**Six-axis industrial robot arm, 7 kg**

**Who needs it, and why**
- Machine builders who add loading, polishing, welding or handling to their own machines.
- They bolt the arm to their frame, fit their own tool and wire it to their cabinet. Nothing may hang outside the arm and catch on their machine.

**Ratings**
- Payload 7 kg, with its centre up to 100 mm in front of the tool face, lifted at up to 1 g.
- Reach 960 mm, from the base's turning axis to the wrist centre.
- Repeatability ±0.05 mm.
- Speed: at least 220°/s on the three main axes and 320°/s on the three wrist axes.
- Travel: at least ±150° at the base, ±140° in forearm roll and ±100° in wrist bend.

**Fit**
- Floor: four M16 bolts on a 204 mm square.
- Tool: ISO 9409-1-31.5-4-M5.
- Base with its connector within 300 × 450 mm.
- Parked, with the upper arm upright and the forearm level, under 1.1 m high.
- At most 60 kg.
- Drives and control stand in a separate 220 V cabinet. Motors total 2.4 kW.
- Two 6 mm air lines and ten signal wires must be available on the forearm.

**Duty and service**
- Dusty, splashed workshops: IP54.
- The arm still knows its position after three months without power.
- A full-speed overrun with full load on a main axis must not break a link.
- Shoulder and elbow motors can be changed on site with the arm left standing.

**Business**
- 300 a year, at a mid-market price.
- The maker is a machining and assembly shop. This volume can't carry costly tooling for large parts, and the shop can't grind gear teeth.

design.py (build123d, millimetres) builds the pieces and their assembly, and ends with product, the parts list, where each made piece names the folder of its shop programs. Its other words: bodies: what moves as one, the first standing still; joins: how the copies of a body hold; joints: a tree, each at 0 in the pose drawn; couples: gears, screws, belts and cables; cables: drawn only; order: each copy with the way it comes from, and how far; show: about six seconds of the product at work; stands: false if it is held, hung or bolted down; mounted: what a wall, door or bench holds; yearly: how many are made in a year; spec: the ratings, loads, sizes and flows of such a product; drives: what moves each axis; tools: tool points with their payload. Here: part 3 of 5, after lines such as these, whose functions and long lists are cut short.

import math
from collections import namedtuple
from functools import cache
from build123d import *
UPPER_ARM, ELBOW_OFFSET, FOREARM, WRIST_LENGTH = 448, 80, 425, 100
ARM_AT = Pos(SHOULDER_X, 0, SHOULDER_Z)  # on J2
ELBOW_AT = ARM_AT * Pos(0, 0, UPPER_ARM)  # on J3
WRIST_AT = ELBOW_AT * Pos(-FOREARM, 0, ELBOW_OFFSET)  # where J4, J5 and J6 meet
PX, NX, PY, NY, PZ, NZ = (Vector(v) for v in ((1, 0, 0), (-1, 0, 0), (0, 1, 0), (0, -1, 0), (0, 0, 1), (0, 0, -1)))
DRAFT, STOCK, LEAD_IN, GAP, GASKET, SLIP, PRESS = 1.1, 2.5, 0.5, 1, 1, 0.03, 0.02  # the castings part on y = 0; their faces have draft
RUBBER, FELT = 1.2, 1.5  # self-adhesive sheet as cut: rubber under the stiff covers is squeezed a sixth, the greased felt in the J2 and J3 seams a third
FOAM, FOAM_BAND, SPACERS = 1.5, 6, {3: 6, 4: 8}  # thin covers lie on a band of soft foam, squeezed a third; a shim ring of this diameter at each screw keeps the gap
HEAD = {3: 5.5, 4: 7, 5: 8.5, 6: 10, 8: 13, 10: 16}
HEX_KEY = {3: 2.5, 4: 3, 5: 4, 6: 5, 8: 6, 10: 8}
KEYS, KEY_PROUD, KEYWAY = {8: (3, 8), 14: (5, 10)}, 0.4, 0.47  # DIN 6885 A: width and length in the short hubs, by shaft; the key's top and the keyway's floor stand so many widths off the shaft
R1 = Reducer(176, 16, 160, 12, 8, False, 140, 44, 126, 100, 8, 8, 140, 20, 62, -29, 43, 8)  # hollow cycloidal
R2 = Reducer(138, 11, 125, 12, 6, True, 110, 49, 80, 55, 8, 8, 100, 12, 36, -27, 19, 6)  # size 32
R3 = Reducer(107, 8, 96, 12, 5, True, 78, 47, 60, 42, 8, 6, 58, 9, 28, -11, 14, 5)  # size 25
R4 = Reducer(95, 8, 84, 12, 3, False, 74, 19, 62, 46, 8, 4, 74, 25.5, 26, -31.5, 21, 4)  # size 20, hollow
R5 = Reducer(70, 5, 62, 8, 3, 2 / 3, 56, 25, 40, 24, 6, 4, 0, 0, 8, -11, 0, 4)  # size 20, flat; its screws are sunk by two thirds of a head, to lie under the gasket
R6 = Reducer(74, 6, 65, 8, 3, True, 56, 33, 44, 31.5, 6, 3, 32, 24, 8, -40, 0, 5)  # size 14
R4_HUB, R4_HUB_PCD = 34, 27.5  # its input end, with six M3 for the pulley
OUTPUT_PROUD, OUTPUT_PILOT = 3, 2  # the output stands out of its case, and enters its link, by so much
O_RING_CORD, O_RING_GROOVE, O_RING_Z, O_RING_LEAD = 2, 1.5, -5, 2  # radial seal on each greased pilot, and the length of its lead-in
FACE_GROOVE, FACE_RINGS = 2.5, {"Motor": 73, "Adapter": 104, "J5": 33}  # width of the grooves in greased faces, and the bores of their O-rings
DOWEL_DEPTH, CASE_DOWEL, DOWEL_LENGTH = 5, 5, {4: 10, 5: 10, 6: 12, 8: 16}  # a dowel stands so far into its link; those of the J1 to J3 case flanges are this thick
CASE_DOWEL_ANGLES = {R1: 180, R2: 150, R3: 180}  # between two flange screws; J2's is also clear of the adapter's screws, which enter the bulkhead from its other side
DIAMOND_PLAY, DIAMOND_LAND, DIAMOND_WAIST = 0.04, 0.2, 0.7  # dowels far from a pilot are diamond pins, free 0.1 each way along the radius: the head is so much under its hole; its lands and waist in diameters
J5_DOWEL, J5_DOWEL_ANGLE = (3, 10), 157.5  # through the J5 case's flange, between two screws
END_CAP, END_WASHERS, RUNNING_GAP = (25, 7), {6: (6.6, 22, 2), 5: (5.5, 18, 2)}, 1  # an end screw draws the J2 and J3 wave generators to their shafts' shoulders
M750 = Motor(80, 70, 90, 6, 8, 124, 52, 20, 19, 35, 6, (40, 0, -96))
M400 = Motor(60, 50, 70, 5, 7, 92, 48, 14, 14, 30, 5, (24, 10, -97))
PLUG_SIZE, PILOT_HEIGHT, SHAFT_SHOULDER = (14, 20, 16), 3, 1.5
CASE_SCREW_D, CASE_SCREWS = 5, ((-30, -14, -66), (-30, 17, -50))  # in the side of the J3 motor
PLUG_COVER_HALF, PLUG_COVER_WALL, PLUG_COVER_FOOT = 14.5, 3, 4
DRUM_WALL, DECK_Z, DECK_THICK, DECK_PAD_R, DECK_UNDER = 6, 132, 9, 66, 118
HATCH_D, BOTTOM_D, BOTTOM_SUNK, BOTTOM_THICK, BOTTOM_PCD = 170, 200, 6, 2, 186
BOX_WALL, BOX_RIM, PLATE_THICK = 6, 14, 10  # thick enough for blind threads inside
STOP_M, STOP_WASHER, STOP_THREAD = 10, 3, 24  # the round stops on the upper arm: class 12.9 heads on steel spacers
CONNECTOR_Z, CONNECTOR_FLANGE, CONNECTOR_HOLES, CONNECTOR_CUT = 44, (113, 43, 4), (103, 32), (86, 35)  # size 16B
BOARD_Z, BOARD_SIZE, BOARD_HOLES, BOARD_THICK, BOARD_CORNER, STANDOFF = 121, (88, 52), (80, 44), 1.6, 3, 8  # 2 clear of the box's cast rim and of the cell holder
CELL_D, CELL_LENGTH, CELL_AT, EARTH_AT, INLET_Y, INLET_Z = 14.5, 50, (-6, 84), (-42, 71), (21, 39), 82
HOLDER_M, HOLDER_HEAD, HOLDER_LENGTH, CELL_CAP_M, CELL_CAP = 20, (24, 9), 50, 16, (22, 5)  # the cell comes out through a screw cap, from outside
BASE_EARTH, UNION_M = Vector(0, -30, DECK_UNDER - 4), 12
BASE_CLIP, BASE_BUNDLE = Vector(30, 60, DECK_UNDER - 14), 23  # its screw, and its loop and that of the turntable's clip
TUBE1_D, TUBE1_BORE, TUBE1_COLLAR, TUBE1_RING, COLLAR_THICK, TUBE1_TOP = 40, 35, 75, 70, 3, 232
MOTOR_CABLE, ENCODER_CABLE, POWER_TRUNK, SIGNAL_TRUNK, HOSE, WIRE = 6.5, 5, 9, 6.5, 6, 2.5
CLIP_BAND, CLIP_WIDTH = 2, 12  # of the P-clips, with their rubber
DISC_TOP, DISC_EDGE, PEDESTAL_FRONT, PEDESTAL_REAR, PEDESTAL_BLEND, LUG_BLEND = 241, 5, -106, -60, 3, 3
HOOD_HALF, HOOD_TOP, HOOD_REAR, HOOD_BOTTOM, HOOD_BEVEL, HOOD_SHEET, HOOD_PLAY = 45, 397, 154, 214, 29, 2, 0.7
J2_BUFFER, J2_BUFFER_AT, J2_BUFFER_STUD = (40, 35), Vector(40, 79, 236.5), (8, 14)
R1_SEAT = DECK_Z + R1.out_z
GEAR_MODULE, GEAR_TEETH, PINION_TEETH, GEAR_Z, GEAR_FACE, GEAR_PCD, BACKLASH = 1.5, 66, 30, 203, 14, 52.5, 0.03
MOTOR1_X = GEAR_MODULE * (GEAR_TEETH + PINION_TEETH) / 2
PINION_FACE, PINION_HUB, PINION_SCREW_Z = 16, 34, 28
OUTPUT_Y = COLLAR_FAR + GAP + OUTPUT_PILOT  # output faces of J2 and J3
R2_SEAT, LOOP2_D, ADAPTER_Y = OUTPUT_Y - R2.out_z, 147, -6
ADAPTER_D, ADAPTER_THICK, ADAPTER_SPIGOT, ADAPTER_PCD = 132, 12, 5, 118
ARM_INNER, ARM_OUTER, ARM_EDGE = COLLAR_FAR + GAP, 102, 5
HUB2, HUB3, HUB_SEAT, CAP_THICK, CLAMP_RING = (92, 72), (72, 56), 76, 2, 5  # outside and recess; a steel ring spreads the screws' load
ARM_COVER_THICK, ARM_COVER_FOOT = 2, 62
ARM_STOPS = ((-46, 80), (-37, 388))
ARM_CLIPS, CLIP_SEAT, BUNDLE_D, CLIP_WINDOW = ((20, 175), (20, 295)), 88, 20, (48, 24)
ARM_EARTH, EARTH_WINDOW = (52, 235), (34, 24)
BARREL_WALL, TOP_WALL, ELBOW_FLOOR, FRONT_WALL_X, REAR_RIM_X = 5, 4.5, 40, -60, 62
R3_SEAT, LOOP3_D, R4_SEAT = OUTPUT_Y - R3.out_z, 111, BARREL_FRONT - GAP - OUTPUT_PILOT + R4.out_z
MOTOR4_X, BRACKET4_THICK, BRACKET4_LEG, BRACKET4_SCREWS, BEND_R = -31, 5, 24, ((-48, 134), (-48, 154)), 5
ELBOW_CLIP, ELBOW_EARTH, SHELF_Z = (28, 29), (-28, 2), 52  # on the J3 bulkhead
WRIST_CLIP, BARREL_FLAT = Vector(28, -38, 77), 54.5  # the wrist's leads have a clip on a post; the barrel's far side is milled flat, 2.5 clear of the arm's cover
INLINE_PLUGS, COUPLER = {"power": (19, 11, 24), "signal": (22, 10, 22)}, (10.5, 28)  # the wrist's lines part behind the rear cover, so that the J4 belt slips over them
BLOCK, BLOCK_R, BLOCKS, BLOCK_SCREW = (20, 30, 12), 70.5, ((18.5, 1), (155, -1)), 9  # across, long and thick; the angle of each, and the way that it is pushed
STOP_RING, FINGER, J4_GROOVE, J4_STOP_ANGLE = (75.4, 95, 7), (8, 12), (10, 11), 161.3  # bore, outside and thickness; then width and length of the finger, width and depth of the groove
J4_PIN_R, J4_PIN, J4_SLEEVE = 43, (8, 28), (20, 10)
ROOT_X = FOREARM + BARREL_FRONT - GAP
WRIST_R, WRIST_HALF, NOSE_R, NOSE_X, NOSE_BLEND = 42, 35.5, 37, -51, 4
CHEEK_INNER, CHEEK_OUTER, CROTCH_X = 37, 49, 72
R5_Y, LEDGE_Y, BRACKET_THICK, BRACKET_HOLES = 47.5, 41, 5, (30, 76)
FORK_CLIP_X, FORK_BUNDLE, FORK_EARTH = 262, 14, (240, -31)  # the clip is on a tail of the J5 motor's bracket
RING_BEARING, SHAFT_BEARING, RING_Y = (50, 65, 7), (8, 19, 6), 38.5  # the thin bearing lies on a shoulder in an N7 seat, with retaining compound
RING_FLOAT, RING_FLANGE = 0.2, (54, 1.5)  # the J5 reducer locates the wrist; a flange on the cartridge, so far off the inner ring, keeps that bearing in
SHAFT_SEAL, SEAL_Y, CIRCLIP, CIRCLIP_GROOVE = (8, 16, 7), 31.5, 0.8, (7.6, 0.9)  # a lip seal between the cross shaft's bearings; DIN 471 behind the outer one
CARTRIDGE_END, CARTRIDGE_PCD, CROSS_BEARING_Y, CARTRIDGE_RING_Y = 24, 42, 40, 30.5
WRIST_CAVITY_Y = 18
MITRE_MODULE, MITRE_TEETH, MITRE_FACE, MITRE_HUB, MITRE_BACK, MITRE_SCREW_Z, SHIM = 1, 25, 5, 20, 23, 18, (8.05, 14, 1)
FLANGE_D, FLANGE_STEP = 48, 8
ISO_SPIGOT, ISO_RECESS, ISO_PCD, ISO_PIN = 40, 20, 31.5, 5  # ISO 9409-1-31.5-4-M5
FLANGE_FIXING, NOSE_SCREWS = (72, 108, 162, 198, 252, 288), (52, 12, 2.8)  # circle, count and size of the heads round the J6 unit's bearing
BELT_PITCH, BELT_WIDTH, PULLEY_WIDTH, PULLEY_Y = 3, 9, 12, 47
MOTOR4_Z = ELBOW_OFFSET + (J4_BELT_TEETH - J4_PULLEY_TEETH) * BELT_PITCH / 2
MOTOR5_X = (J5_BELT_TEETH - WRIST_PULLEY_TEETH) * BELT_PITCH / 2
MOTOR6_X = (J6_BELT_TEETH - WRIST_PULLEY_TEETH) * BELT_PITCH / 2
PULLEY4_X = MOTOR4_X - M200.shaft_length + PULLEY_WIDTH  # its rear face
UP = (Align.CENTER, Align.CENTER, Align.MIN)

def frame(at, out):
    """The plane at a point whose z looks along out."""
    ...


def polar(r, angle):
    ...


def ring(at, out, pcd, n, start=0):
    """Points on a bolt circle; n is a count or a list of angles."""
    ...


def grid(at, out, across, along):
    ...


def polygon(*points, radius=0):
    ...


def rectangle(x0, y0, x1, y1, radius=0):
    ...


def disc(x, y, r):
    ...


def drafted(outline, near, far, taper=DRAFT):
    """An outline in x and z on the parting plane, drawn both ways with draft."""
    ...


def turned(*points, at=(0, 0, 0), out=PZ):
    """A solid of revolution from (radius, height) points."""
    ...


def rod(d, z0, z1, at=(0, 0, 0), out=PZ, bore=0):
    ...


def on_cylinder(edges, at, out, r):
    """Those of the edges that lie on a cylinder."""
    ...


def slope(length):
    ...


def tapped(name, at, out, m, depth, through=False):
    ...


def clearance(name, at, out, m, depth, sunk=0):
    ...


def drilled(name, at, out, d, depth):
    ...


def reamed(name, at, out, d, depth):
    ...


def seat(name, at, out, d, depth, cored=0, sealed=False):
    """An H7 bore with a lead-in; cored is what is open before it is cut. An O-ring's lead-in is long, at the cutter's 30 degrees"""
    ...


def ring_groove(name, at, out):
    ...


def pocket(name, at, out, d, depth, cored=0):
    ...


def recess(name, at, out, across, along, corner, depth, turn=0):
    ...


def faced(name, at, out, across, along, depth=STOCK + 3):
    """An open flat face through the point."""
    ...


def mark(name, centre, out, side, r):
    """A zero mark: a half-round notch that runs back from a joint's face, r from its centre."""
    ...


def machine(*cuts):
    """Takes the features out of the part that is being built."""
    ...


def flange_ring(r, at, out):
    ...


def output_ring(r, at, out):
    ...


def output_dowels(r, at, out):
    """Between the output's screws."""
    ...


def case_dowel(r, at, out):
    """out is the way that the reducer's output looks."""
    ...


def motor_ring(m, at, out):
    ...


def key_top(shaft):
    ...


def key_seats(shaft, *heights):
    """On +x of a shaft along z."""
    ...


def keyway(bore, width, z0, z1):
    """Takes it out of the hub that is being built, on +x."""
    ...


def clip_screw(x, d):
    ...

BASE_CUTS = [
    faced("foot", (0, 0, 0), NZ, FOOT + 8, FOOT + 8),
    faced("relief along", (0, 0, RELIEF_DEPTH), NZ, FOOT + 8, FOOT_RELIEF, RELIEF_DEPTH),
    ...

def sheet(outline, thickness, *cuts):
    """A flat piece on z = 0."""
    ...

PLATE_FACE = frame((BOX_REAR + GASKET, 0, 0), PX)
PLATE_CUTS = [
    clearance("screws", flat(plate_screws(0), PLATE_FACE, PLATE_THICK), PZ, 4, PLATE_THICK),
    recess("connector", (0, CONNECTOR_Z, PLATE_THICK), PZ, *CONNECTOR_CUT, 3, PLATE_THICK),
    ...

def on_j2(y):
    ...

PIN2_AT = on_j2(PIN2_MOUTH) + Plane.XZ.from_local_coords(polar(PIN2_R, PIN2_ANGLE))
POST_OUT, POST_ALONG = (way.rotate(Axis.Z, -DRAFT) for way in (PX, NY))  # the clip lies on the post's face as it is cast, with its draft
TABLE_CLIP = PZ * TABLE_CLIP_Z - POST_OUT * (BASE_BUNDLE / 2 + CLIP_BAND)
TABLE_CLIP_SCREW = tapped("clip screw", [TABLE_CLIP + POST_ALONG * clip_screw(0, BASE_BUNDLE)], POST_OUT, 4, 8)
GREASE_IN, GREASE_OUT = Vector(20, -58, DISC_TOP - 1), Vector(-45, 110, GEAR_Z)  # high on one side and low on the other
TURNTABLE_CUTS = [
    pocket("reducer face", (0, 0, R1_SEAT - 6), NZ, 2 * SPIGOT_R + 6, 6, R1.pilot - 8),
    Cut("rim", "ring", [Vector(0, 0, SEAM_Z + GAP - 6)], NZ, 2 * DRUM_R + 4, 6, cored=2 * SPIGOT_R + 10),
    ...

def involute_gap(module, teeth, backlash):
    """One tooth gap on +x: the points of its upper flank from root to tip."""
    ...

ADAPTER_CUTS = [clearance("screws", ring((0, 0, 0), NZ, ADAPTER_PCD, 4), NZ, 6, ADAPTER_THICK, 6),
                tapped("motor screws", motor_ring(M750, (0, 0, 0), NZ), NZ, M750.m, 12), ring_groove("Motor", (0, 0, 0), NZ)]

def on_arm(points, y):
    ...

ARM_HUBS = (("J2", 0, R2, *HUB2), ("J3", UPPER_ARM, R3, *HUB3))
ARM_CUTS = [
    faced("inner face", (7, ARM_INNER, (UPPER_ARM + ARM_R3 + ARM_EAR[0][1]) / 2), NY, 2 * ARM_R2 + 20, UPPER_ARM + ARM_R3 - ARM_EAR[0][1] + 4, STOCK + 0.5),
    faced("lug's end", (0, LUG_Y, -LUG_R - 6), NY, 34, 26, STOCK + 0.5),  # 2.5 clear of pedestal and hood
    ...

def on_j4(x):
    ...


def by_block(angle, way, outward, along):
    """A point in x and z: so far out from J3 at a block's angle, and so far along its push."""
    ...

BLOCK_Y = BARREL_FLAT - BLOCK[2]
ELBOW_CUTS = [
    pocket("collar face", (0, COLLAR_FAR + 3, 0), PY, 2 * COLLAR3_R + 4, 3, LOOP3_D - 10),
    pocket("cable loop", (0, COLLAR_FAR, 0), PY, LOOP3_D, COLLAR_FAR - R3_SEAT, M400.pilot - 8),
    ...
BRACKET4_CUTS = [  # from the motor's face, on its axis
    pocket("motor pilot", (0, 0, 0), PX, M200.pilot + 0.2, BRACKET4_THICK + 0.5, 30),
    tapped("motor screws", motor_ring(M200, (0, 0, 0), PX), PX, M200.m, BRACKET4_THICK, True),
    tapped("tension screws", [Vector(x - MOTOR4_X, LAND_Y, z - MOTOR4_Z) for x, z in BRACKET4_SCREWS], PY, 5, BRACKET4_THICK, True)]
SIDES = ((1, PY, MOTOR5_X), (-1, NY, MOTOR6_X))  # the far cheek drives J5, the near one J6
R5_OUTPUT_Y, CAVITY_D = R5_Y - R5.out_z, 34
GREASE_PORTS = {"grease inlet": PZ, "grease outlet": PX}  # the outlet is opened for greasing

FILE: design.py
WRIST_CUTS = [
    pocket("near face", (0, -WRIST_HALF - STOCK - 0.5, 0), NY, 2 * WRIST_R + 7, STOCK + 0.5, CAVITY_D - 8),
    seat("cartridge seat", (0, -WRIST_HALF, 0), NY, CAVITY_D, WRIST_HALF + WRIST_CAVITY_Y, sealed=True),
    tapped("cartridge screws", ring((0, -WRIST_HALF, 0), NY, CARTRIDGE_PCD, 6), NY, 3, 9),
    pocket("far face", (0, WRIST_HALF + STOCK + 0.5, 0), PY, 2 * WRIST_R + 7, STOCK + 0.5, R5.body - 8),
    pocket("J5 reducer room", (0, WRIST_HALF, 0), PY, R5.body + 2, WRIST_HALF - R5_OUTPUT_Y - OUTPUT_PILOT),
    seat("J5 output pilot", (0, R5_OUTPUT_Y + OUTPUT_PILOT, 0), PY, R5.out_d, OUTPUT_PILOT),
    clearance("J5 output screws", output_ring(R5, (0, R5_OUTPUT_Y, 0), PY), PY, R5.out_m, R5_OUTPUT_Y - WRIST_CAVITY_Y),
    reamed("J5 output dowels", output_dowels(R5, (0, R5_OUTPUT_Y, 0), PY), PY, R5.dowel, DOWEL_DEPTH + 1.5),
    ring_groove("J5", (0, R5_OUTPUT_Y, 0), PY),
    mark("J5 zero", (0, WRIST_HALF, 0), PY, PZ, WRIST_R - 0.4),
    faced("nose face", (NOSE_X, 0, 0), NX, 2 * NOSE_R + 4, 2 * NOSE_R + 4),
    seat("J6 reducer pilot", (NOSE_X, 0, 0), NX, R6.pilot, -NOSE_X - 5, sealed=True),
    tapped("J6 flange screws", flange_ring(R6, (NOSE_X, 0, 0), NX), NX, R6.m, 9),
    *[tapped(name, [out * (WRIST_R + 1)], out, 8, WRIST_R - CAVITY_D / 2 + 3, True) for name, out in GREASE_PORTS.items()]]


@cache
def wrist_blank():
    """As cast."""
    half = WRIST_HALF + STOCK
    with BuildPart() as blank:
        add(rod(2 * NOSE_R, 0, 10 - NOSE_X, out=NX))
        add(drafted(rectangle(NOSE_X - STOCK - 1, -50, 10, 50), -half, half), mode=Mode.INTERSECT)
        add(drafted(disc(0, 0, WRIST_R + slope(WRIST_HALF) / 2), -half, half))
        fillet([e for e in on_cylinder(blank.edges(), (0, 0, 0), PX, NOSE_R) if e.geom_type == GeomType.BSPLINE and (e @ 0.5).X > NOSE_X + 3], NOSE_BLEND)
        add(turned((0, 3), (CAVITY_D / 2 - 6, 3), (CAVITY_D / 2 - 3.5, 6), (CAVITY_D / 2 - STOCK, half), (0, half), out=NY), mode=Mode.SUBTRACT)
        add(turned((0, 29), (R5.body / 2 - 5, 29), (R5.body / 2 - 2, 32), (R5.body / 2 - 1.5, half), (0, half), out=PY), mode=Mode.SUBTRACT)
    return blank.part


def make_wrist_body():
    with BuildPart() as wrist:
        add(wrist_blank())
        machine(*WRIST_CUTS)
    return wrist.part


CARTRIDGE_FACE, JOURNAL_END = CROSS_BEARING_Y + SHAFT_BEARING[2], RING_Y + RING_BEARING[2] + RING_FLOAT
CARTRIDGE_TOP = JOURNAL_END + RING_FLANGE[1]
_seat, _spigot, _journal = (SHAFT_BEARING[1] - PRESS / 2) / 2, (CAVITY_D - SLIP) / 2, (RING_BEARING[0] - PRESS) / 2  # the journal slides in its bearing
_seal = SHAFT_SEAL[1] / 2
CARTRIDGE_OUTSIDE = [(_spigot - LEAD_IN, CARTRIDGE_END), (_spigot, CARTRIDGE_END + LEAD_IN), (_spigot, WRIST_HALF), (_journal - LEAD_IN, WRIST_HALF),  # heights from the wrist centre
                     (_journal, WRIST_HALF + LEAD_IN), (_journal, JOURNAL_END), (RING_FLANGE[0] / 2, JOURNAL_END), (RING_FLANGE[0] / 2, CARTRIDGE_TOP)]
CARTRIDGE_OUTER_SEATS = [(17, CARTRIDGE_TOP), (17, CARTRIDGE_FACE), (_seat + 0.3, CARTRIDGE_FACE), (_seat, CARTRIDGE_FACE - 0.3), (_seat, CROSS_BEARING_Y),
                         (_seal + 0.3, CROSS_BEARING_Y), (_seal, CROSS_BEARING_Y - 1), (_seal, SEAL_Y), (_seal - 1, SEAL_Y)]
CARTRIDGE_INNER_SEAT = [(_seal - 1, CARTRIDGE_END + SHAFT_BEARING[2]), (_seat, CARTRIDGE_END + SHAFT_BEARING[2]), (_seat, CARTRIDGE_END + 0.3), (_seat + 0.3, CARTRIDGE_END)]
CARTRIDGE_CUTS = [clearance("screws", ring(PZ * CARTRIDGE_TOP, PZ, CARTRIDGE_PCD, 6), PZ, 3, CARTRIDGE_TOP - WRIST_HALF, 3.5)]
RADIAL_GROOVE = 2.8


def make_bearing_cartridge():
    with BuildPart() as cartridge:
        revolve(Plane.XZ * polygon(*CARTRIDGE_OUTSIDE, *CARTRIDGE_OUTER_SEATS, *CARTRIDGE_INNER_SEAT), Axis.Z)
        add(rod(CAVITY_D + 2, CARTRIDGE_RING_Y - RADIAL_GROOVE / 2, CARTRIDGE_RING_Y + RADIAL_GROOVE / 2, bore=CAVITY_D - 2 * O_RING_GROOVE), mode=Mode.SUBTRACT)
        machine(*CARTRIDGE_CUTS)
    return cartridge.part


_shaft, CROSS_START, CROSS_END = SHAFT_BEARING[0] / 2, 11, PULLEY_Y + PULLEY_WIDTH - 0.5
CROSS_PROFILE = [(0, CROSS_START), (_shaft - LEAD_IN, CROSS_START), (_shaft, CROSS_START + LEAD_IN), (_shaft, MITRE_BACK), (5.5, MITRE_BACK), (5.5, CARTRIDGE_END),
                 (_shaft, CARTRIDGE_END), (_shaft, CROSS_END - LEAD_IN), (_shaft - LEAD_IN, CROSS_END), (0, CROSS_END)]
CROSS_CUTS = [key_seats(SHAFT_BEARING[0], MITRE_SCREW_Z, PULLEY_Y + PULLEY_WIDTH / 2)]


def make_cross_shaft():
    with BuildPart() as shaft:
        revolve(Plane.XZ * polygon(*CROSS_PROFILE), Axis.Z)
        add(rod(2 * SHAFT_BEARING[0], CARTRIDGE_FACE, CARTRIDGE_FACE + CIRCLIP_GROOVE[1], bore=CIRCLIP_GROOVE[0]), mode=Mode.SUBTRACT)
        machine(*CROSS_CUTS)
    return shaft.part


FLANGE_LENGTH = WRIST_LENGTH + NOSE_X - R6.out_z  # from the reducer's output face
_nose = (ISO_SPIGOT - 0.02) / 2
FLANGE_PROFILE = [(0, 0), (R6.out_d / 2, 0), (R6.out_d / 2, -OUTPUT_PILOT + 0.3), (R6.out_d / 2 + 0.3, -OUTPUT_PILOT), (FLANGE_D / 2, -OUTPUT_PILOT), (FLANGE_D / 2, FLANGE_STEP - 1), (FLANGE_D / 2 - 1, FLANGE_STEP),
                  (_nose, FLANGE_STEP), (_nose, FLANGE_LENGTH - LEAD_IN), (_nose - LEAD_IN, FLANGE_LENGTH), (ISO_RECESS / 2 + LEAD_IN, FLANGE_LENGTH),
                  (ISO_RECESS / 2, FLANGE_LENGTH - LEAD_IN), (ISO_RECESS / 2, FLANGE_LENGTH - 5), (0, FLANGE_LENGTH - 5)]
FLANGE_CUTS = [clearance("fixing screws", output_ring(R6, PZ * FLANGE_LENGTH, PZ), PZ, 3, FLANGE_LENGTH, 5),
               tapped("tool screws", ring(PZ * FLANGE_LENGTH, PZ, ISO_PCD, 4, 45), PZ, 5, 8),
               reamed("tool pin", ring(PZ * FLANGE_LENGTH, PZ, ISO_PCD, 1), PZ, ISO_PIN, FLANGE_LENGTH + 0.5),  # its inner end takes the output's dowel
               mark("J6 zero", PZ * FLANGE_STEP, PZ, PX, FLANGE_D / 2)]


def make_tool_flange():
    with BuildPart() as flange:
        revolve(Plane.XZ * polygon(*FLANGE_PROFILE), Axis.Z)
        machine(*FLANGE_CUTS)
    return flange.part

def make_battery_board():
    half, high = (v / 2 for v in BOARD_SIZE)
    return sheet(rectangle(-half, -high, half, high, BOARD_CORNER), BOARD_THICK, drilled("screws", grid(PZ * BOARD_THICK, PZ, *BOARD_HOLES), PZ, 3.2, BOARD_THICK))


# ================================================================ Bought units
def output_threads(r):
    return tapped("output", output_ring(r, PZ * r.out_z, PZ), PZ, r.out_m, 1.5 * r.out_m + 3.5, True)


def reducer_levels(r):
    """Radius of the gear room, its floor and its ceiling."""
    return max(0.41 * r.body, r.out_d / 2 + 2.4), 2.5, r.out_z - output_threads(r).depth - 1.5


def make_reducer_case(r):
    room, floor, ceiling = reducer_levels(r)
    top, hole, low = r.out_z - OUTPUT_PROUD, r.shaft / 2 + 0.4, -r.pilot_length
    pilot = (r.pilot - SLIP) / 2
    below = [(hole, low), (pilot - 0.8, low), (pilot, low + 0.8), (pilot, 0)] if r.pilot else [(hole, 1.2), (17.5, 1.2), (17.5, 0)]
    body = (r.body - SLIP) / 2
    with BuildPart() as case:
        add(turned(*below, (r.od / 2, 0), (r.od / 2, r.flange), (body, r.flange), (body, top - 0.8), (body - 0.8, top), (r.out_d / 2 + 0.4, top), (r.out_d / 2 + 0.4, floor), (hole, floor)))
        add(rod(2 * room, floor, ceiling), mode=Mode.SUBTRACT)
        face, out = (Vector(), NZ) if r is R5 else (PZ * r.flange, PZ)  # where the heads lie
        machine(clearance("flange", flange_ring(r, face, out), out, r.m, r.flange, r.m * r.sunk))
        if r in SEALED:
            add(rod(r.pilot + 2, O_RING_Z - RADIAL_GROOVE / 2, O_RING_Z + RADIAL_GROOVE / 2, bore=r.pilot - 2 * O_RING_GROOVE), mode=Mode.SUBTRACT)
        if r in MAIN_AXES:
            machine(drilled("dowel", case_dowel(r, (0, 0, 0), PZ), NZ, CASE_DOWEL, DOWEL_LENGTH[CASE_DOWEL] - DOWEL_DEPTH))
        if r is R5:
            machine(drilled("dowel", ring((0, 0, 0), NZ, r.pcd, (J5_DOWEL_ANGLE,)), NZ, J5_DOWEL[0], r.flange))
        if r is R6:  # its bearing's screw heads, and the flange's zero mark
            pcd, n, d = NOSE_SCREWS
            machine(drilled("heads", ring(PZ * top, PZ, pcd, n, 180 / n), PZ, d, 1), mark("J6 zero", PZ * top, PZ, PX, body))
    return case.part


def make_reducer_output(r):
    """The output flange with its flexspline, or the carrier."""
    room, floor, ceiling = reducer_levels(r)
    out, cup = (r.out_d - SLIP) / 2, room - 0.4
    hole = r.shaft / 2 + 0.4 if r in HOLLOW else 0
    with BuildPart() as output:
        add(rod(2 * out, ceiling - 0.4, r.out_z, bore=2 * hole))
        chamfer(output.faces().sort_by(Axis.Z)[-1].outer_wire().edges(), LEAD_IN)
        add(turned((hole, ceiling - 1.5), (cup - 1.2, ceiling - 1.5), (cup - 1.2, floor + 0.4), (cup, floor + 0.4), (cup, ceiling - 0.4), (hole, ceiling - 0.4)))
        machine(output_threads(r), drilled("dowels", output_dowels(r, PZ * r.out_z, PZ), PZ, r.dowel, DOWEL_LENGTH[r.dowel] - DOWEL_DEPTH))
        if r in DIRECT:  # the way to the end screw
            machine(drilled("cap", [PZ * r.out_z], PZ, END_CAP[0], r.out_z - ceiling + 1.5))
    return output.part


GEAR_THREADS = tapped("centre gear", ring(PZ * R1.shaft_end, NZ, GEAR_PCD, 6), NZ, 4, 10, True)
PULLEY_THREADS = tapped("pulley", ring(PZ * R4.shaft_end, NZ, R4_HUB_PCD, 6), NZ, 3, 5.5, True)
PULLEY_WEB = PULLEY4_X - R4_SEAT + R4.shaft_end  # of the J4 input pulley, behind the reducer's hub


def shaft_end(r):
    """Where the motor's shaft ends in the wave generator; its end washer lies half a millimetre beyond."""
    return r.shaft_end - RUNNING_GAP - PILOT_HEIGHT + DIRECT[r].shaft_length


def end_thread(m):
    return tapped("end screw", [PZ * m.shaft_length], PZ, m.m, 2.5 * m.m + 1, True)


def make_reducer_input(r):
    """The input shaft with its wave generator or eccentric."""
    room, floor, ceiling = reducer_levels(r)
    top = r.out_z - 0.5 if r in HOLLOW else ceiling - 1.7
    with BuildPart() as shaft:
        add(rod(r.shaft - SLIP, r.shaft_end, top))
        if r is R4:
            add(rod(R4_HUB - SLIP, r.shaft_end, -r.pilot_length - 0.5))
        if r is R6:  # the mitre gear stops on this shoulder, over a shim that sets its mesh
            add(rod(12, NOSE_X + MITRE_BACK + SHIM[2], -r.pilot_length - 0.5))
        if r in DIRECT:  # only this nose bears, on the shoulder of the motor's shaft
            add(rod(r.bore + 2 * SHAFT_SHOULDER, r.shaft_end - RUNNING_GAP, r.shaft_end))
        add(rod(2 * room - 4, floor + 0.2, min(floor + 0.13 * r.body, ceiling - 2)))
        if r.bore:
            add(rod(r.bore, r.shaft_end - RUNNING_GAP, top), mode=Mode.SUBTRACT)
        if r in DIRECT:
            keyway(r.bore, DIRECT[r].key, r.shaft_end - RUNNING_GAP, top)
            add(rod(END_WASHERS[DIRECT[r].m][1] + 1, shaft_end(r) + 0.5, top), mode=Mode.SUBTRACT)
        elif r in HOLLOW:
            machine(GEAR_THREADS if r is R1 else PULLEY_THREADS)
        else:
            machine(key_seats(r.shaft, INPUT_KEYS[r]))
    return shaft.part


def make_end_cap():
    r = END_CAP[0] / 2 + 0.1
    return turned((0, 0), (r, 0), (r, 1 - END_CAP[1]), (r - 0.5, -END_CAP[1]), (r - 1.8, -END_CAP[1]), (r - 1.8, -1.8), (0, -1.8))


def make_dowel(d, length):
    return turned((0, 0), (0.4 * d, 0), (d / 2, 0.1 * d), (d / 2, length - 0.1 * d), (0.4 * d, length), (0, length))


def make_diamond_pin(d, length):
    """A dowel whose upper end bears only on two lands, on +y and -y. It is pressed in with its waist toward the joint's axis."""
    r, land, step = (d - DIAMOND_PLAY) / 2, DIAMOND_LAND * d / 2, length - DOWEL_DEPTH
    edge, waist = math.sqrt(r * r - land * land), DIAMOND_WAIST * d / 2
    with BuildPart() as pin:
        add(turned((0, 0), (0.4 * d, 0), (d / 2, 0.1 * d), (d / 2, step), (r, step), (r, length - 0.2 * d), (0.4 * d, length), (0, length)))
        relief = polygon((waist, 0), (land, edge), (land, d), (d, d), (d, -d), (land, -d), (land, -edge))
        extrude([Pos(0, 0, step) * Rot(0, 0, turn) * relief for turn in (0, 180)], amount=DOWEL_DEPTH, mode=Mode.SUBTRACT)
    return pin.part


SEALED, HOLLOW, MAIN_AXES, DIRECT = (R1, R2, R3, R6), (R1, R4), (R1, R2, R3), {R2: M750, R3: M400}
INPUT_KEYS = {R5: R5_Y - PULLEY_Y - PULLEY_WIDTH / 2, R6: NOSE_X + MITRE_SCREW_Z}  # the middles of their keys
O_RINGS = {**{joint: r.pilot - 2 * O_RING_GROOVE for joint, r in zip(("J1", "J2", "J3", "J6"), SEALED)}, **FACE_RINGS,
           "Tube": TUBE1_RING, "Cartridge": CAVITY_D - 2 * O_RING_GROOVE}  # bores


def make_motor(m):
    """Stator, brake and encoder in their case."""
    half, rear = m.frame / 2, -m.length - m.cap_length
    with BuildPart() as motor:
        extrude(rectangle(-half, -half, half, half, m.frame / 14), amount=-m.flange)
        with BuildSketch(Plane.XY.offset(-m.flange)):
            Rectangle(m.frame, m.frame)
            with GridLocations(m.frame, m.frame, 2, 2):  # flutes for the screws
                flute = m.frame - m.pcd / math.sqrt(2) + HEAD[m.m] + 1
                RectangleRounded(flute, flute, HEAD[m.m] / 2, mode=Mode.SUBTRACT)
        extrude(amount=m.flange - m.length)
        for z in (-0.55 * m.length, -0.8 * m.length):  # seams of the brake and the end shield
            extrude(Plane.XY.offset(z) * (rectangle(-m.frame, -m.frame, m.frame, m.frame) - rectangle(0.5 - half, 0.5 - half, half - 0.5, half - 0.5)), amount=0.8, mode=Mode.SUBTRACT)
        extrude(Plane.XY.offset(-m.length) * rectangle(-m.cap / 2, -m.cap / 2, m.cap / 2, m.cap / 2, m.cap / (8 if m is M750 else 2.6)), amount=-m.cap_length)
        fillet(motor.faces().sort_by(Axis.Z)[0].edges(), 2)
        with Locations((m.plug[0] + PLUG_SIZE[0] / 2 - 3, *m.plug[1:])):  # power and encoder plugs
            Box(PLUG_SIZE[0] + 6, *PLUG_SIZE[1:])
        add(rod(m.pilot - SLIP, 0, PILOT_HEIGHT))
        chamfer(motor.faces().sort_by(Axis.Z)[-1].edges(), LEAD_IN)
        machine(clearance("flange", motor_ring(m, (0, 0, 0), PZ), PZ, m.m, m.flange))
        if m is M400:  # sunk screw heads
            add([rod(CASE_SCREW_D, -2, 0, (x, -y, z), NX, bore=0.6 * CASE_SCREW_D) for x, y, z in CASE_SCREWS], mode=Mode.SUBTRACT)
        add([rod(m.shaft + 3.8, rear + 6, PILOT_HEIGHT), rod(0.5 * m.frame + 0.8, -0.55 * m.length, -m.flange)], mode=Mode.SUBTRACT)
    return motor.part


def make_rotor(m):
    """Rotor and shaft, with the key."""
    r = m.shaft / 2 - 0.005
    with BuildPart() as rotor:
        add(turned((0, 6.4 - m.length - m.cap_length), (r + SHAFT_SHOULDER, 6.4 - m.length - m.cap_length), (r + SHAFT_SHOULDER, PILOT_HEIGHT), (r, PILOT_HEIGHT),
                   (r, m.shaft_length - LEAD_IN), (r - LEAD_IN, m.shaft_length), (0, m.shaft_length)))
        add(rod(0.5 * m.frame, 0.4 - 0.55 * m.length, -m.flange - 0.4))
        with BuildSketch(Plane.YZ):
            with Locations((0, (m.shaft_length + 2 * PILOT_HEIGHT) / 2)):
                SlotOverall(m.shaft_length - 10 if m in DIRECT.values() else KEYS[m.shaft][1], m.key - 0.02, rotation=90)
        extrude(amount=m.shaft / 2 + KEY_PROUD * m.key)
        if m in DIRECT.values():
            machine(end_thread(m))
    return rotor.part


def pitch_radius(teeth):
    return teeth * BELT_PITCH / (2 * math.pi)


def pulley_thread(teeth, bore):
    return tapped("set screw", [Vector(pitch_radius(teeth), 0, PULLEY_WIDTH / 2)], PX, 3, pitch_radius(teeth) - key_top(bore), True)


def make_pulley(teeth, bore):
    tip = pitch_radius(teeth) - 0.38
    with BuildPart() as pulley:
        with BuildSketch(Plane.XY.offset(1)):
            Circle(tip)
            with PolarLocations(tip, teeth):
                Rectangle(2.56, 2.1, mode=Mode.SUBTRACT)
        extrude(amount=PULLEY_WIDTH - 2)
        add([rod(2 * tip + 4, 0, 1), rod(2 * tip + 4, PULLEY_WIDTH - 1, PULLEY_WIDTH)])
        add(rod(bore, 0, PULLEY_WIDTH), mode=Mode.SUBTRACT)
        if bore == R4.bore:  # bolted to the reducer's hub
            machine(drilled("hub", [PZ * PULLEY_WIDTH], PZ, R4_HUB, PULLEY_WIDTH - PULLEY_WEB), clearance("screws", ring((0, 0, 0), NZ, R4_HUB_PCD, 6), NZ, 3, PULLEY_WIDTH))
        else:
            keyway(bore, KEYS[bore][0], 0, PULLEY_WIDTH)
            machine(pulley_thread(teeth, bore))
    return pulley.part


def make_belt(teeth, pulley_teeth):
    """Round two equal pulleys, at the origin and on +x."""
    r, span = pitch_radius(pulley_teeth), (teeth - pulley_teeth) * BELT_PITCH / 2

    def spot(s, h):
        s = (s - math.pi * r / 2) % (teeth * BELT_PITCH)
        half, s = divmod(s, span + math.pi * r)
        x, y = (s, r + h) if s < span else (span + (r + h) * math.sin((s - span) / r), (r + h) * math.cos((s - span) / r))
        return (span - x, -y) if half else (x, y)

    inside = [spot(k * BELT_PITCH + u, h) for k in range(teeth) for u, h in ((-1, -0.37), (-0.55, -1.5), (0.55, -1.5), (1, -0.37))]
    with BuildPart() as belt:
        with BuildSketch(Plane.XY.offset((PULLEY_WIDTH - BELT_WIDTH) / 2)):
            with Locations((span / 2, 0)):
                SlotCenterToCenter(span, 2 * r + 1.6)
            add(polygon(*inside), mode=Mode.SUBTRACT)
        extrude(amount=BELT_WIDTH)
    return belt.part


MITRE_THREAD = tapped("set screw", [Vector(MITRE_HUB / 2, 0, MITRE_SCREW_Z)], PX, 3, MITRE_HUB / 2 - key_top(SHAFT_BEARING[0]), True)


def make_mitre_gear():
    """The cone's apex is the origin; a gap lies on +x."""
    m, virtual = MITRE_MODULE, MITRE_TEETH * math.sqrt(2)
    cone = m * virtual / 2
    on_cone = lambda along, height: ((along + height) / math.sqrt(2), (along - height) / math.sqrt(2))
    toe = 1 - MITRE_FACE / cone
    flank = [(x - cone, y) for x, y in involute_gap(m, virtual, 0.12)]
    with BuildPart() as gear:
        inner, back = on_cone(toe * cone, -2 * m), on_cone(cone, -2.2 * m)
        add(turned((4, inner[1]), inner, on_cone(toe * cone, toe * m), on_cone(cone, m), back, (MITRE_HUB / 2, back[1]), (MITRE_HUB / 2, MITRE_BACK), (4, MITRE_BACK)))
        with BuildPart(mode=Mode.PRIVATE) as gap:
            loft([Face(Wire.make_polygon([(on_cone(k * cone, k * h)[0], k * y, on_cone(k * cone, k * h)[1]) for h, y in flank + [(h, -y) for h, y in flank[::-1]]])) for k in (toe - 0.05, 1.05)])
        add([Rot(0, 0, 360 * k / MITRE_TEETH) * gap.part for k in range(MITRE_TEETH)], mode=Mode.SUBTRACT)
        keyway(SHAFT_BEARING[0], KEYS[SHAFT_BEARING[0]][0], 0, MITRE_BACK)
        machine(MITRE_THREAD)
    return gear.part


def make_bearing_ring(size, outer):
    bore, outside, width = size
    section = (outside - bore) / 2
    with BuildPart() as race:
        add(rod(outside, 0, width, bore=bore + 0.68 * section) if outer else rod(bore + 0.64 * section, 0, width, bore=bore))
        if outer:  # the seals lie a little below the faces
            add([rod(outside - 0.7 * section, z, z + 0.4) for z in (0, width - 0.4)], mode=Mode.SUBTRACT)
    return race.part


def make_lip_seal(shaft, bore, width):
    """Its back lies on z = 0; the lip looks up, toward the grease."""
    r, out = shaft / 2, bore / 2 + 0.1
    wall = (bore - shaft) / 8
    return turned((r + 0.6, 0), (out, 0), (out, width), (out - wall, width), (out - wall, 1.5), (r + 2, 1.5), (r + 2, 5.5), (r + 0.6, 5.5), (r - 0.2, 4.5), (r + 0.6, 3))


def make_key(shaft):
    """As it lies on +x of a shaft along z."""
    width, length = KEYS[shaft]
    with BuildPart() as key:
        with BuildSketch(Plane.YZ.offset(key_top(shaft))):
            SlotOverall(length, width, rotation=90)
        extrude(amount=-width)
    return key.part


def make_circlip():
    inner, band, lug, gap, wide = CIRCLIP_GROOVE[0] / 2, 1.5, 3.2, 1.8, 2.4
    with BuildPart() as clip:
        with BuildSketch():
            add([disc(0, 0.2 * band, inner + 0.8 * band), rectangle(-gap / 2 - wide, -inner - lug, gap / 2 + wide, -0.6 * inner)])
            Circle(inner + lug, mode=Mode.INTERSECT)
            add([disc(0, 0, inner), rectangle(-gap / 2, -2 * inner - lug, gap / 2, 0)], mode=Mode.SUBTRACT)
            add([disc(side * (gap + wide) / 2, -inner - lug / 2, 0.6) for side in (1, -1)], mode=Mode.SUBTRACT)
        extrude(amount=CIRCLIP)
    return clip.part


def make_j2_buffer():
    (d, high), (m, length) = J2_BUFFER, J2_BUFFER_STUD
    with BuildPart() as buffer:
        add(rod(d, 0, high))
        fillet(buffer.faces().sort_by(Axis.Z)[-1].edges(), 3)
        add(rod(m, -length, 0))
    return buffer.part


BLOCK_HOLE = clearance("screw", [Vector(0, BLOCK_SCREW, BLOCK[2])], PZ, 4, BLOCK[2], BLOCK[2] / 2)


def make_stop_buffer():
    """It is pushed toward +y, and screwed down at that end."""
    return sheet(rectangle(-BLOCK[0] / 2, -BLOCK[1] / 2, BLOCK[0] / 2, BLOCK[1] / 2, 3.5), BLOCK[2], BLOCK_HOLE)


def make_o_ring(bore, cord=O_RING_CORD):
    with BuildPart() as seal:
        Torus((bore + cord) / 2, cord / 2)
    return seal.part


def make_washer(bore, outside, thickness):
    return rod(outside, 0, thickness, bore=bore)


def hexagon(across, z0, z1, mode=Mode.ADD):
    extrude(Plane.XY.offset(z0) * polygon(*[polar(across / math.sqrt(3), 60 * k) for k in range(6)]), amount=z1 - z0, mode=mode)


@cache
def make_screw(standard, m, length):
    r, head = m / 2, HEAD[m] / 2
    tip = [(0, -length), (r - 0.12 * m, -length), (r, 0.12 * m - length)]
    top, key = {"ISO4762": ([(r, 0), (head, 0), (head, 0.9 * m), (head - 0.1 * m, m), (0, m)], HEX_KEY[m]),
                "ISO7380": ([(r, 0), (0.95 * m, 0), (0.95 * m, 0.08 * m), (0.75 * m, 0.36 * m), (0.42 * m, 0.55 * m), (0, 0.55 * m)], 0.63 * m),
                "ISO10642": ([(r, -0.62 * m), (1.12 * m, 0), (0, 0)], 0.63 * m),
                "ISO4026": ([(r, 0), (0, 0)], m / 2)}[standard]
    with BuildPart() as screw:
        add(turned(*tip, *top))
        hexagon(key, top[-1][1] - 0.45 * m, top[-1][1], Mode.SUBTRACT)
    return screw.part


STANDOFF_THREAD = 6


def make_standoff():
    with BuildPart() as standoff:
        hexagon(5.5, 0, STANDOFF)
        add(rod(3, -STANDOFF_THREAD, 0))
        add(rod(3, STANDOFF - STANDOFF_THREAD, STANDOFF), mode=Mode.SUBTRACT)
    return standoff.part


def make_p_clip(d):
    """The loop lies along y above the origin; the screw goes through the tail on +x."""
    with BuildPart() as clip:
        with BuildSketch(Plane.XZ):
            add([disc(0, d / 2 + CLIP_BAND, d / 2 + CLIP_BAND - 0.1), rectangle(0, 0, clip_screw(0, d) + 6, CLIP_BAND)])
            add(disc(0, d / 2 + CLIP_BAND, d / 2), mode=Mode.SUBTRACT)
        extrude(amount=CLIP_WIDTH / 2, both=True)
        machine(clearance("screw", [Vector(clip_screw(0, d), 0, CLIP_BAND)], PZ, 4, CLIP_BAND))
    return clip.part


def make_cell():
    return turned((0, -CELL_LENGTH / 2), (CELL_D / 2, -CELL_LENGTH / 2), (CELL_D / 2, CELL_LENGTH / 2 - 1), (2.5, CELL_LENGTH / 2 - 1), (2.5, CELL_LENGTH / 2), (0, CELL_LENGTH / 2))


CAP_THREAD = 6
CELL_Z = HOLDER_HEAD[1] - CAP_THREAD - CELL_LENGTH / 2  # of the cell's middle in its holder


def make_cell_holder():
    """Its head lies on z = 0, with its seal; the spring contact in its floor is left out"""
    (head, high), bore, body = HOLDER_HEAD, CELL_D / 2 + 0.2, HOLDER_M / 2 - 1
    floor, neck = CELL_Z - CELL_LENGTH / 2, high - CAP_THREAD - 1
    return turned((0, -HOLDER_LENGTH), (body, -HOLDER_LENGTH), (body, -PLATE_THICK), (HOLDER_M / 2, -PLATE_THICK), (HOLDER_M / 2, 0), (head / 2, 0), (head / 2, high),
                  (CELL_CAP_M / 2, high), (CELL_CAP_M / 2, neck), (bore, neck), (bore, floor), (0, floor))


def make_cell_cap():
    d, high = CELL_CAP
    with BuildPart() as cap:
        add(turned((0, -CAP_THREAD), (CELL_CAP_M / 2, -CAP_THREAD), (CELL_CAP_M / 2, 0), (d / 2, 0), (d / 2, high - 1), (d / 2 - 1, high), (0, high)))
        extrude(Plane.XY.offset(high - 2) * rectangle(-d, -1, d, 1), amount=2, mode=Mode.SUBTRACT)  # slot for a coin
    return cap.part


def make_inline_plug(name, d):
    """Plug and socket, mated, along z; their contacts are left out, and each line is drawn up to the middle"""
    wide, thick, long = INLINE_PLUGS[name]
    with BuildPart() as pair:
        extrude(rectangle(-thick / 2, -wide / 2, thick / 2, wide / 2, 1), amount=long / 2)
        extrude(rectangle(0.8 - thick / 2, 0.8 - wide / 2, thick / 2 - 0.8, wide / 2 - 0.8, 1), amount=-long / 2)
        add(rod(d, -long, long), mode=Mode.SUBTRACT)
    return pair.part


def make_hose_coupler():
    r, half = COUPLER[0] / 2, COUPLER[1] / 2
    side = [(r, half - 3), (r - 1.2, half - 3), (r - 1.2, half - 1.5), (r, half - 1.5), (r, half), (HOSE / 2, half)]  # with a release ring
    return turned(*side, *[(x, -z) for x, z in side[::-1]])


def make_ring_terminal():
    with BuildPart() as lug:
        extrude([disc(0, 0, 4.2), rectangle(0, -2, 14, 2)], amount=1)
        add(rod(4.4, 7, 15, (0, 0, 2.3), PX))
        add(rod(4.3, 0, 1), mode=Mode.SUBTRACT)
    return lug.part


INSERT_DEPTH = 19


def make_connector():
    long, wide, thick = CONNECTOR_FLANGE
    with BuildPart() as housing:
        extrude(rectangle(-long / 2, -wide / 2, long / 2, wide / 2, 4), amount=thick)
        extrude(rectangle(-46.5, -wide / 2, 46.5, wide / 2, 4), amount=24)
        extrude(rectangle(-42, -17, 42, 17, 3), amount=44)
        extrude(rectangle(-42, -17, 42, 17, 3), amount=-INSERT_DEPTH)
        extrude(Plane.XY.offset(28) * rectangle(-40, -15, 40, 15, 2), amount=20, mode=Mode.SUBTRACT)
        with Locations((0, 0, 28)):
            with GridLocations(6, 4.6, 12, 6):  # contacts
                Cylinder(0.8, 10, align=UP)
        add(rod(6, -50, 50, (0, 0, 16), PX))  # pivots of the lever
        machine(clearance("screws", grid(PZ * thick, PZ, *CONNECTOR_HOLES), PZ, 4, thick))
    return housing.part


def make_connector_seal():
    long, wide, _ = CONNECTOR_FLANGE
    return sheet(rectangle(-long / 2, -wide / 2, long / 2, wide / 2, 4), GASKET, recess("insert", PZ * GASKET, PZ, *CONNECTOR_CUT, 3, GASKET),
                 clearance("screws", grid(PZ * GASKET, PZ, *CONNECTOR_HOLES), PZ, 4, GASKET))


def make_connector_lever():
    with BuildPart() as lever:
        cheek = polygon((-5, 11), (5, 11), (21, 24), (21, 81), (-21, 81), (-21, 50), (15, 50), (15, 27), (-5, 21))
        for x in (-47.8, 46.6):
            extrude(Plane.YZ.offset(x) * cheek, amount=1.2)
        extrude(Plane.YZ * rectangle(19.8, 50, 21, 81), amount=47.8, both=True)
        add(rod(6.1, -50, 50, (0, 0, 16), PX), mode=Mode.SUBTRACT)
    return lever.part


UNION_THREAD, SOCKET_THREAD = 17, 12


def make_air_union():
    with BuildPart() as union:
        hexagon(14, 0, 5)
        add([rod(UNION_M, -UNION_THREAD, 0), rod(11, 5, 10), rod(8, 10, 12), rod(11, 12, 13.5)])
        add(rod(6, -UNION_THREAD, 17), mode=Mode.SUBTRACT)
    return union.part


def make_user_socket():
    with BuildPart() as socket:
        hexagon(19, 0, 5)
        add([rod(16, -SOCKET_THREAD, 0), rod(11, -22, -SOCKET_THREAD), rod(15, 5, 10), rod(18, 10, 18)])
        add(rod(12, 9, 18, bore=8.5), mode=Mode.SUBTRACT)
    return socket.part


def make_plug(hole, wall):
    r, barb = hole / 2, -wall - 0.5
    return turned((0, 1.5), (r + 3, 1.5), (r + 3, 0), (r, 0), (r, barb), (r + 0.5, barb), (r - 0.6, barb - 3), (r - 1.4, barb - 3), (r - 1.4, 0), (0, 0))


# ================================================================ Where things sit
def seated(link, at, out, x_dir=None):
    return link * (Plane(Vector(at), x_dir=x_dir, z_dir=out) if x_dir else frame(at, out)).location


GROUND = Pos()
R1_AT = seated(GROUND, (0, 0, R1_SEAT), NZ)
R2_AT = seated(GROUND, on_j2(R2_SEAT), PY)
R3_AT = seated(ELBOW_AT, (0, R3_SEAT, 0), PY)
R4_AT = seated(ELBOW_AT, on_j4(R4_SEAT), NX)
R5_AT = seated(WRIST_AT, (0, R5_Y, 0), NY)
R6_AT = seated(WRIST_AT, (NOSE_X, 0, 0), NX)
M1_AT = seated(GROUND, (MOTOR1_X, 0, DISC_TOP), NZ, NX)
M2_AT = seated(GROUND, on_j2(ADAPTER_Y - ADAPTER_THICK), PY)
M3_AT = seated(ELBOW_AT, (0, 0, 0), PY)
M4_AT = seated(ELBOW_AT, (MOTOR4_X, 0, MOTOR4_Z), NX, NZ)
M5_AT = seated(WRIST_AT, (MOTOR5_X, LEDGE_Y, 0), PY)
M6_AT = seated(WRIST_AT, (MOTOR6_X, -LEDGE_Y, 0), NY, NZ)
PINION_TURN = Rot(0, 0, 180 / PINION_TEETH)  # a gap meets the centre gear's tooth
PINION_AT = Pos(MOTOR1_X, 0, GEAR_Z - 1) * PINION_TURN
PLATE_AT = PLATE_FACE.location
PLATE_INSIDE = PLATE_AT * Rot(0, 180, 0)
BOARD_AT = PLATE_INSIDE * Pos(0, BOARD_Z, STANDOFF)
CONNECTOR_AT = PLATE_AT * Pos(0, CONNECTOR_Z, PLATE_THICK + GASKET)
PULLEY4_AT = seated(ELBOW_AT, on_j4(PULLEY4_X), NX, PZ)
PULLEY5_AT = seated(WRIST_AT, (0, PULLEY_Y, 0), PY)
PULLEY6_AT = seated(WRIST_AT, (0, -PULLEY_Y, 0), NY)
DRIVER4_AT, DRIVER5_AT, DRIVER6_AT = PULLEY4_AT * Pos(MOTOR4_Z - ELBOW_OFFSET, 0, 0), PULLEY5_AT * Pos(MOTOR5_X, 0, 0), PULLEY6_AT * Pos(MOTOR6_X, 0, 0)
CROSS_AT = seated(WRIST_AT, (0, 0, 0), NY)
MITRE6_AT = seated(WRIST_AT, (0, 0, 0), NX, NY)  # a gap meets the cross gear's tooth
FLANGE_AT = R6_AT * Pos(0, 0, R6.out_z)
COVERS_AT = [seated(WRIST_AT, (0, side * CHEEK_OUTER, 0), out) for side, out, _ in SIDES]
CAPS_AT = [seated(ARM_AT, (0, ARM_OUTER - CAP_THICK, z), PY) for _, z, *_ in ARM_HUBS]
STOPS_AT = [seated(ARM_AT, at, NY) for at in on_arm(ARM_STOPS, ARM_INNER)]
BLOCKS_AT = [seated(ELBOW_AT, on_arm([by_block(angle, way, BLOCK_R, 0)], BLOCK_Y)[0], PY, on_arm([polar(-way, angle)], 0)[0]) for angle, way in BLOCKS]
J2_PIN_AT, J4_PIN_AT = seated(GROUND, PIN2_AT, PY), seated(WRIST_AT, (ROOT_X - LEAD_IN, 0, -J4_PIN_R), NX)
KEYS_AT = [*[CROSS_AT * Pos(0, 0, at.Z) for at in CROSS_CUTS[0].at], R5_AT * Pos(0, 0, INPUT_KEYS[R5]), MITRE6_AT * Pos(0, 0, MITRE_SCREW_Z)]
ARM_COVER_AT = seated(ARM_AT, (0, ARM_INNER, 0), NY)
CLIPS_AT = [*[seated(ARM_AT, at, NY) for at in on_arm(ARM_CLIPS, CLIP_SEAT)], seated(ELBOW_AT, (*ELBOW_CLIP, SHELF_Z), PZ, NY)]
BASE_CLIP_AT = seated(GROUND, BASE_CLIP - PY * clip_screw(0, BASE_BUNDLE), NZ, PY)
FORK_CLIP_AT = seated(WRIST_AT, (FORK_CLIP_X, LEDGE_Y, 0), NY, NZ)
TABLE_CLIP_AT, WRIST_CLIP_AT = seated(GROUND, TABLE_CLIP, POST_OUT, POST_ALONG), seated(ELBOW_AT, WRIST_CLIP, PZ, PY)
HOLDER_AT = PLATE_AT * Pos(*CELL_AT, PLATE_THICK)
LUGS_AT = [seated(PLATE_AT, (*EARTH_AT, 0), NZ), seated(GROUND, BASE_EARTH, NZ), seated(ARM_AT, on_arm([ARM_EARTH], CLIP_SEAT)[0], NY, NX),
           seated(ELBOW_AT, (*ELBOW_EARTH, SHELF_Z), PZ, NY), seated(WRIST_AT, on_arm([FORK_EARTH], -LEDGE_Y)[0], NY, PZ)]
ENDS_AT = [at * Pos(0, 0, m.shaft_length + 0.5) for at, m in ((M2_AT, M750), (M3_AT, M400))]  # of the end washers
SQUEEZED, FOAM_SQUEEZED, IN_GROOVE = Pos(0, 0, (GASKET - RUBBER) / 2), Pos(0, 0, (GASKET - FOAM) / 2), Pos(0, 0, O_RING_GROOVE / 2)
IN_ELBOW = {"power": (-5.4, 0), "signal": (2.3, 6.2), "hose 1": (2.9, -6.3), "hose 2": (6.8, -1.2)}  # y and z of each line in the elbow's clip
U_TURNS = {"power": (57, -40.3, 83.6), "signal": (68.5, -35.7, 88.7), "hose 1": (66.5, -35.5, 52.5), "hose 2": (66.5, -36, 63.5)}  # where it turns forward again, behind the rear cover


def branch(name):
    """Where a line leaves the elbow's clip; the trunks branch there."""
    return Vector(ELBOW_CLIP[0] + CLIP_WIDTH / 2, ELBOW_CLIP[1], SHELF_Z + CLIP_BAND + BUNDLE_D / 2) + Vector(0, *IN_ELBOW[name])


def u_corners(name):
    return Vector(U_TURNS[name][0], branch(name).Y, branch(name).Z), Vector(U_TURNS[name])


def in_line(name):
    """The middle of the line's straight stretch across the elbow."""
    first, second = u_corners(name)
    return seated(ELBOW_AT, (first + second) / 2, second - first, PX)


COUPLERS_AT = [seated(ELBOW_AT, Vector(U_TURNS[name]) - PX * (3.1 * HOSE + COUPLER[1] / 2), PX) for name in ("hose 1", "hose 2")]  # just after that turn


def cut_named(cuts, name, which=0):
    return [cut for cut in cuts if cut.name == name][which]


def over(link, cut, grip):
    """Screws that go through so much into these threads."""
    return [link * frame(at + cut.out * grip, cut.out).location for at in cut.at]


def on_key(place, shaft, length, z=PULLEY_WIDTH / 2):
    """A set screw of that length."""
    return [place * frame((key_top(shaft) + length, 0, z), PX).location]


def flange_grip(r):
    return r.flange - r.m * r.sunk


def in_output(place, r):
    return [place * Pos(at) for at in output_dowels(r, PZ * (r.out_z + DOWEL_DEPTH - DOWEL_LENGTH[r.dowel]), PZ)]


def in_case(place, r):
    return [place * frame(at, NZ).location * Rot(0, 0, -CASE_DOWEL_ANGLES[r]) for at in case_dowel(r, PZ * (DOWEL_LENGTH[CASE_DOWEL] - DOWEL_DEPTH), PZ)]


DOWELS = {  # name: diameter, length, what it is pressed into, body, places
    **{f"{joint} output dowel": (r.dowel, DOWEL_LENGTH[r.dowel], f"{joint} reducer output-1", body, in_output(place, r)) for joint, r, place, body in (
        ("J1", R1, R1_AT, "base"), ("J2", R2, R2_AT, "upper arm"), ("J3", R3, R3_AT, "upper arm"), ("J4", R4, R4_AT, "forearm"), ("J5", R5, R5_AT, "wrist"), ("J6", R6, R6_AT, "flange"))},
    **{f"{joint} case dowel": (CASE_DOWEL, DOWEL_LENGTH[CASE_DOWEL], f"{joint} reducer case-1", body, in_case(place, r)) for joint, r, place, body in (
        ("J1", R1, R1_AT, "turntable"), ("J2", R2, R2_AT, "turntable"), ("J3", R3, R3_AT, "elbow"))},
    "J5 case dowel": (*J5_DOWEL, "J5 reducer case-1", "forearm", [R5_AT * Pos(at) for at in ring((0, 0, 0), NZ, R5.pcd, (J5_DOWEL_ANGLE,))])}
DIAMOND_PINS = ("J1 output dowel", "J1 case dowel", "J2 case dowel", "J3 case dowel")
SLOT_WASHER, SLOT_WASHERS_AT = (5.3, 15, 1), over(ELBOW_AT * Pos(MOTOR4_X, 0, MOTOR4_Z), BRACKET4_CUTS[2], TOP_WALL)

SHIMS = {  # name: thread, body, places
    "Bottom spacer": (4, "base", over(GROUND, cut_named(BASE_CUTS, "bottom plate screws"), 0)),
    "Arm cover spacer": (3, "upper arm", over(ARM_AT, cut_named(ARM_CUTS, "cover screws"), 0)),
    "Lid spacer": (3, "elbow", over(ELBOW_AT, cut_named(ELBOW_CUTS, "lid screws"), 0)),
    "Rear cover spacer": (3, "elbow", over(ELBOW_AT, cut_named(ELBOW_CUTS, "rear cover screws"), 0))}

# Every screw, plug and union goes in with medium thread locker, which also seals the threads that run through. Reducer and stop screws are class 12.9.
SOCKET, BUTTON, SUNK, GRUB = "ISO4762", "ISO7380", "ISO10642", "ISO4026"
SCREWS = {  # name: standard, thread, length, body, places
    "Bottom plate screw": (BUTTON, 4, 8, "base", over(GROUND, cut_named(BASE_CUTS, "bottom plate screws"), GASKET + BOTTOM_THICK)),
    "J1 output screw": (SOCKET, 8, 30, "base", over(R1_AT, output_threads(R1), DECK_Z - DECK_UNDER + CLAMP_RING)),
    "Connector plate screw": (BUTTON, 4, 16, "base", over(GROUND, cut_named(BASE_CUTS, "connector plate screws"), GASKET + PLATE_THICK)),
    "Connector screw": (SOCKET, 4, 12, "base", over(PLATE_AT, cut_named(PLATE_CUTS, "connector screws"), GASKET + CONNECTOR_FLANGE[2])),
    "Board screw": (BUTTON, 3, 6, "base", [BOARD_AT * Pos(at) for at in grid(PZ * BOARD_THICK, PZ, *BOARD_HOLES)]),
    "Plate earth screw": (BUTTON, 4, 6, "base", [LUGS_AT[0] * Pos(0, 0, 1)]),
    "Base earth screw": (BUTTON, 4, 6, "base", [LUGS_AT[1] * Pos(0, 0, 1)]),
    "Base clip screw": (BUTTON, 4, 8, "base", over(GROUND, cut_named(BASE_CUTS, "clip screw"), CLIP_BAND)),
    "J1 flange screw": (SOCKET, 8, 30, "turntable", over(GROUND, cut_named(TURNTABLE_CUTS, "J1 flange screws"), flange_grip(R1))),
    "Turntable clip screw": (SOCKET, 4, 8, "turntable", over(GROUND, TABLE_CLIP_SCREW, CLIP_BAND)),
    "Centre gear screw": (SOCKET, 4, 20, "J1 input", over(R1_AT, GEAR_THREADS, GEAR_FACE - OUTPUT_PILOT)),
    "Pinion set screw": (GRUB, 5, 6, "J1 rotor", [PINION_AT * frame((-M750.shaft / 2 - 6, 0, PINION_SCREW_Z), NX).location]),
    "J1 motor screw": (SOCKET, 6, 18, "turntable", over(GROUND, cut_named(TURNTABLE_CUTS, "J1 motor screws"), M750.flange)),
    "J1 grease plug": (GRUB, 8, 8, "turntable", [Pos(GREASE_IN - PZ), seated(GROUND, GREASE_OUT - PY * 6, PY)]),
    "Fixture plug": (GRUB, 8, 8, "turntable", over(GROUND, cut_named(TURNTABLE_CUTS, "fixture holes"), -1)),
    "J2 flange screw": (SOCKET, 6, 16, "turntable", over(GROUND, cut_named(TURNTABLE_CUTS, "J2 flange screws"), flange_grip(R2))),
    "Adapter screw": (SOCKET, 6, 16, "turntable", over(GROUND, cut_named(TURNTABLE_CUTS, "adapter screws"), ADAPTER_THICK - 6)),
    "J2 motor screw": (SOCKET, 6, 18, "turntable", over(M2_AT, ADAPTER_CUTS[1], M750.flange)),
    "J2 end screw": (SOCKET, M750.m, 16, "J2 rotor", [ENDS_AT[0] * Pos(0, 0, END_WASHERS[M750.m][2])]),
    "Hood top screw": (BUTTON, 4, 8, "turntable", over(GROUND, cut_named(TURNTABLE_CUTS, "hood top screws"), HOOD_SHEET)),
    "Hood rear screw": (BUTTON, 4, 8, "turntable", over(GROUND, cut_named(TURNTABLE_CUTS, "hood rear screws"), HOOD_SHEET)),
    "J2 plug cover screw": (BUTTON, 3, 10, "turntable", over(GROUND, cut_named(TURNTABLE_CUTS, "plug cover screws"), PLUG_COVER_FOOT)),
    "J3 plug cover screw": (BUTTON, 3, 10, "elbow", over(ELBOW_AT, cut_named(ELBOW_CUTS, "plug cover screws"), PLUG_COVER_FOOT)),
    "J2 output screw": (SOCKET, 8, 30, "upper arm", over(R2_AT, output_threads(R2), HUB_SEAT + CLAMP_RING - OUTPUT_Y)),
    "J3 output screw": (SOCKET, 6, 30, "upper arm", over(R3_AT, output_threads(R3), HUB_SEAT + CLAMP_RING - OUTPUT_Y)),
    "Hub cap screw": (BUTTON, 3, 8, "upper arm", [at for j in ("J2", "J3") for at in over(ARM_AT, cut_named(ARM_CUTS, j + " cap screws"), CAP_THICK)]),
    "Arm cover screw": (SUNK, 3, 8, "upper arm", over(ARM_AT, cut_named(ARM_CUTS, "cover screws"), GASKET + ARM_COVER_THICK)),
    "Arm stop screw": (SOCKET, STOP_M, 25, "upper arm", over(ARM_AT, cut_named(ARM_CUTS, "stop screws"), STOP_WASHER)),
    "Arm earth screw": (BUTTON, 4, 8, "upper arm", [LUGS_AT[2] * Pos(0, 0, 1)]),
    "Harness clip screw": (BUTTON, 4, 8, "upper arm", over(ARM_AT, cut_named(ARM_CUTS, "clip screws"), CLIP_BAND)),
    "J3 flange screw": (SOCKET, 5, 12, "elbow", over(ELBOW_AT, cut_named(ELBOW_CUTS, "J3 flange screws"), flange_grip(R3))),
    "J3 motor screw": (SOCKET, 5, 16, "elbow", over(ELBOW_AT, cut_named(ELBOW_CUTS, "J3 motor screws"), M400.flange)),
    "J3 end screw": (SOCKET, M400.m, 12, "J3 rotor", [ENDS_AT[1] * Pos(0, 0, END_WASHERS[M400.m][2])]),
    "Stop buffer screw": (SOCKET, 4, 14, "elbow", over(ELBOW_AT, cut_named(ELBOW_CUTS, "block screws"), BLOCK[2] - BLOCK_HOLE.head[1])),
    "J4 flange screw": (SOCKET, 3, 20, "elbow", over(ELBOW_AT, cut_named(ELBOW_CUTS, "J4 flange screws"), flange_grip(R4) + STOP_RING[2] - R4.m)),
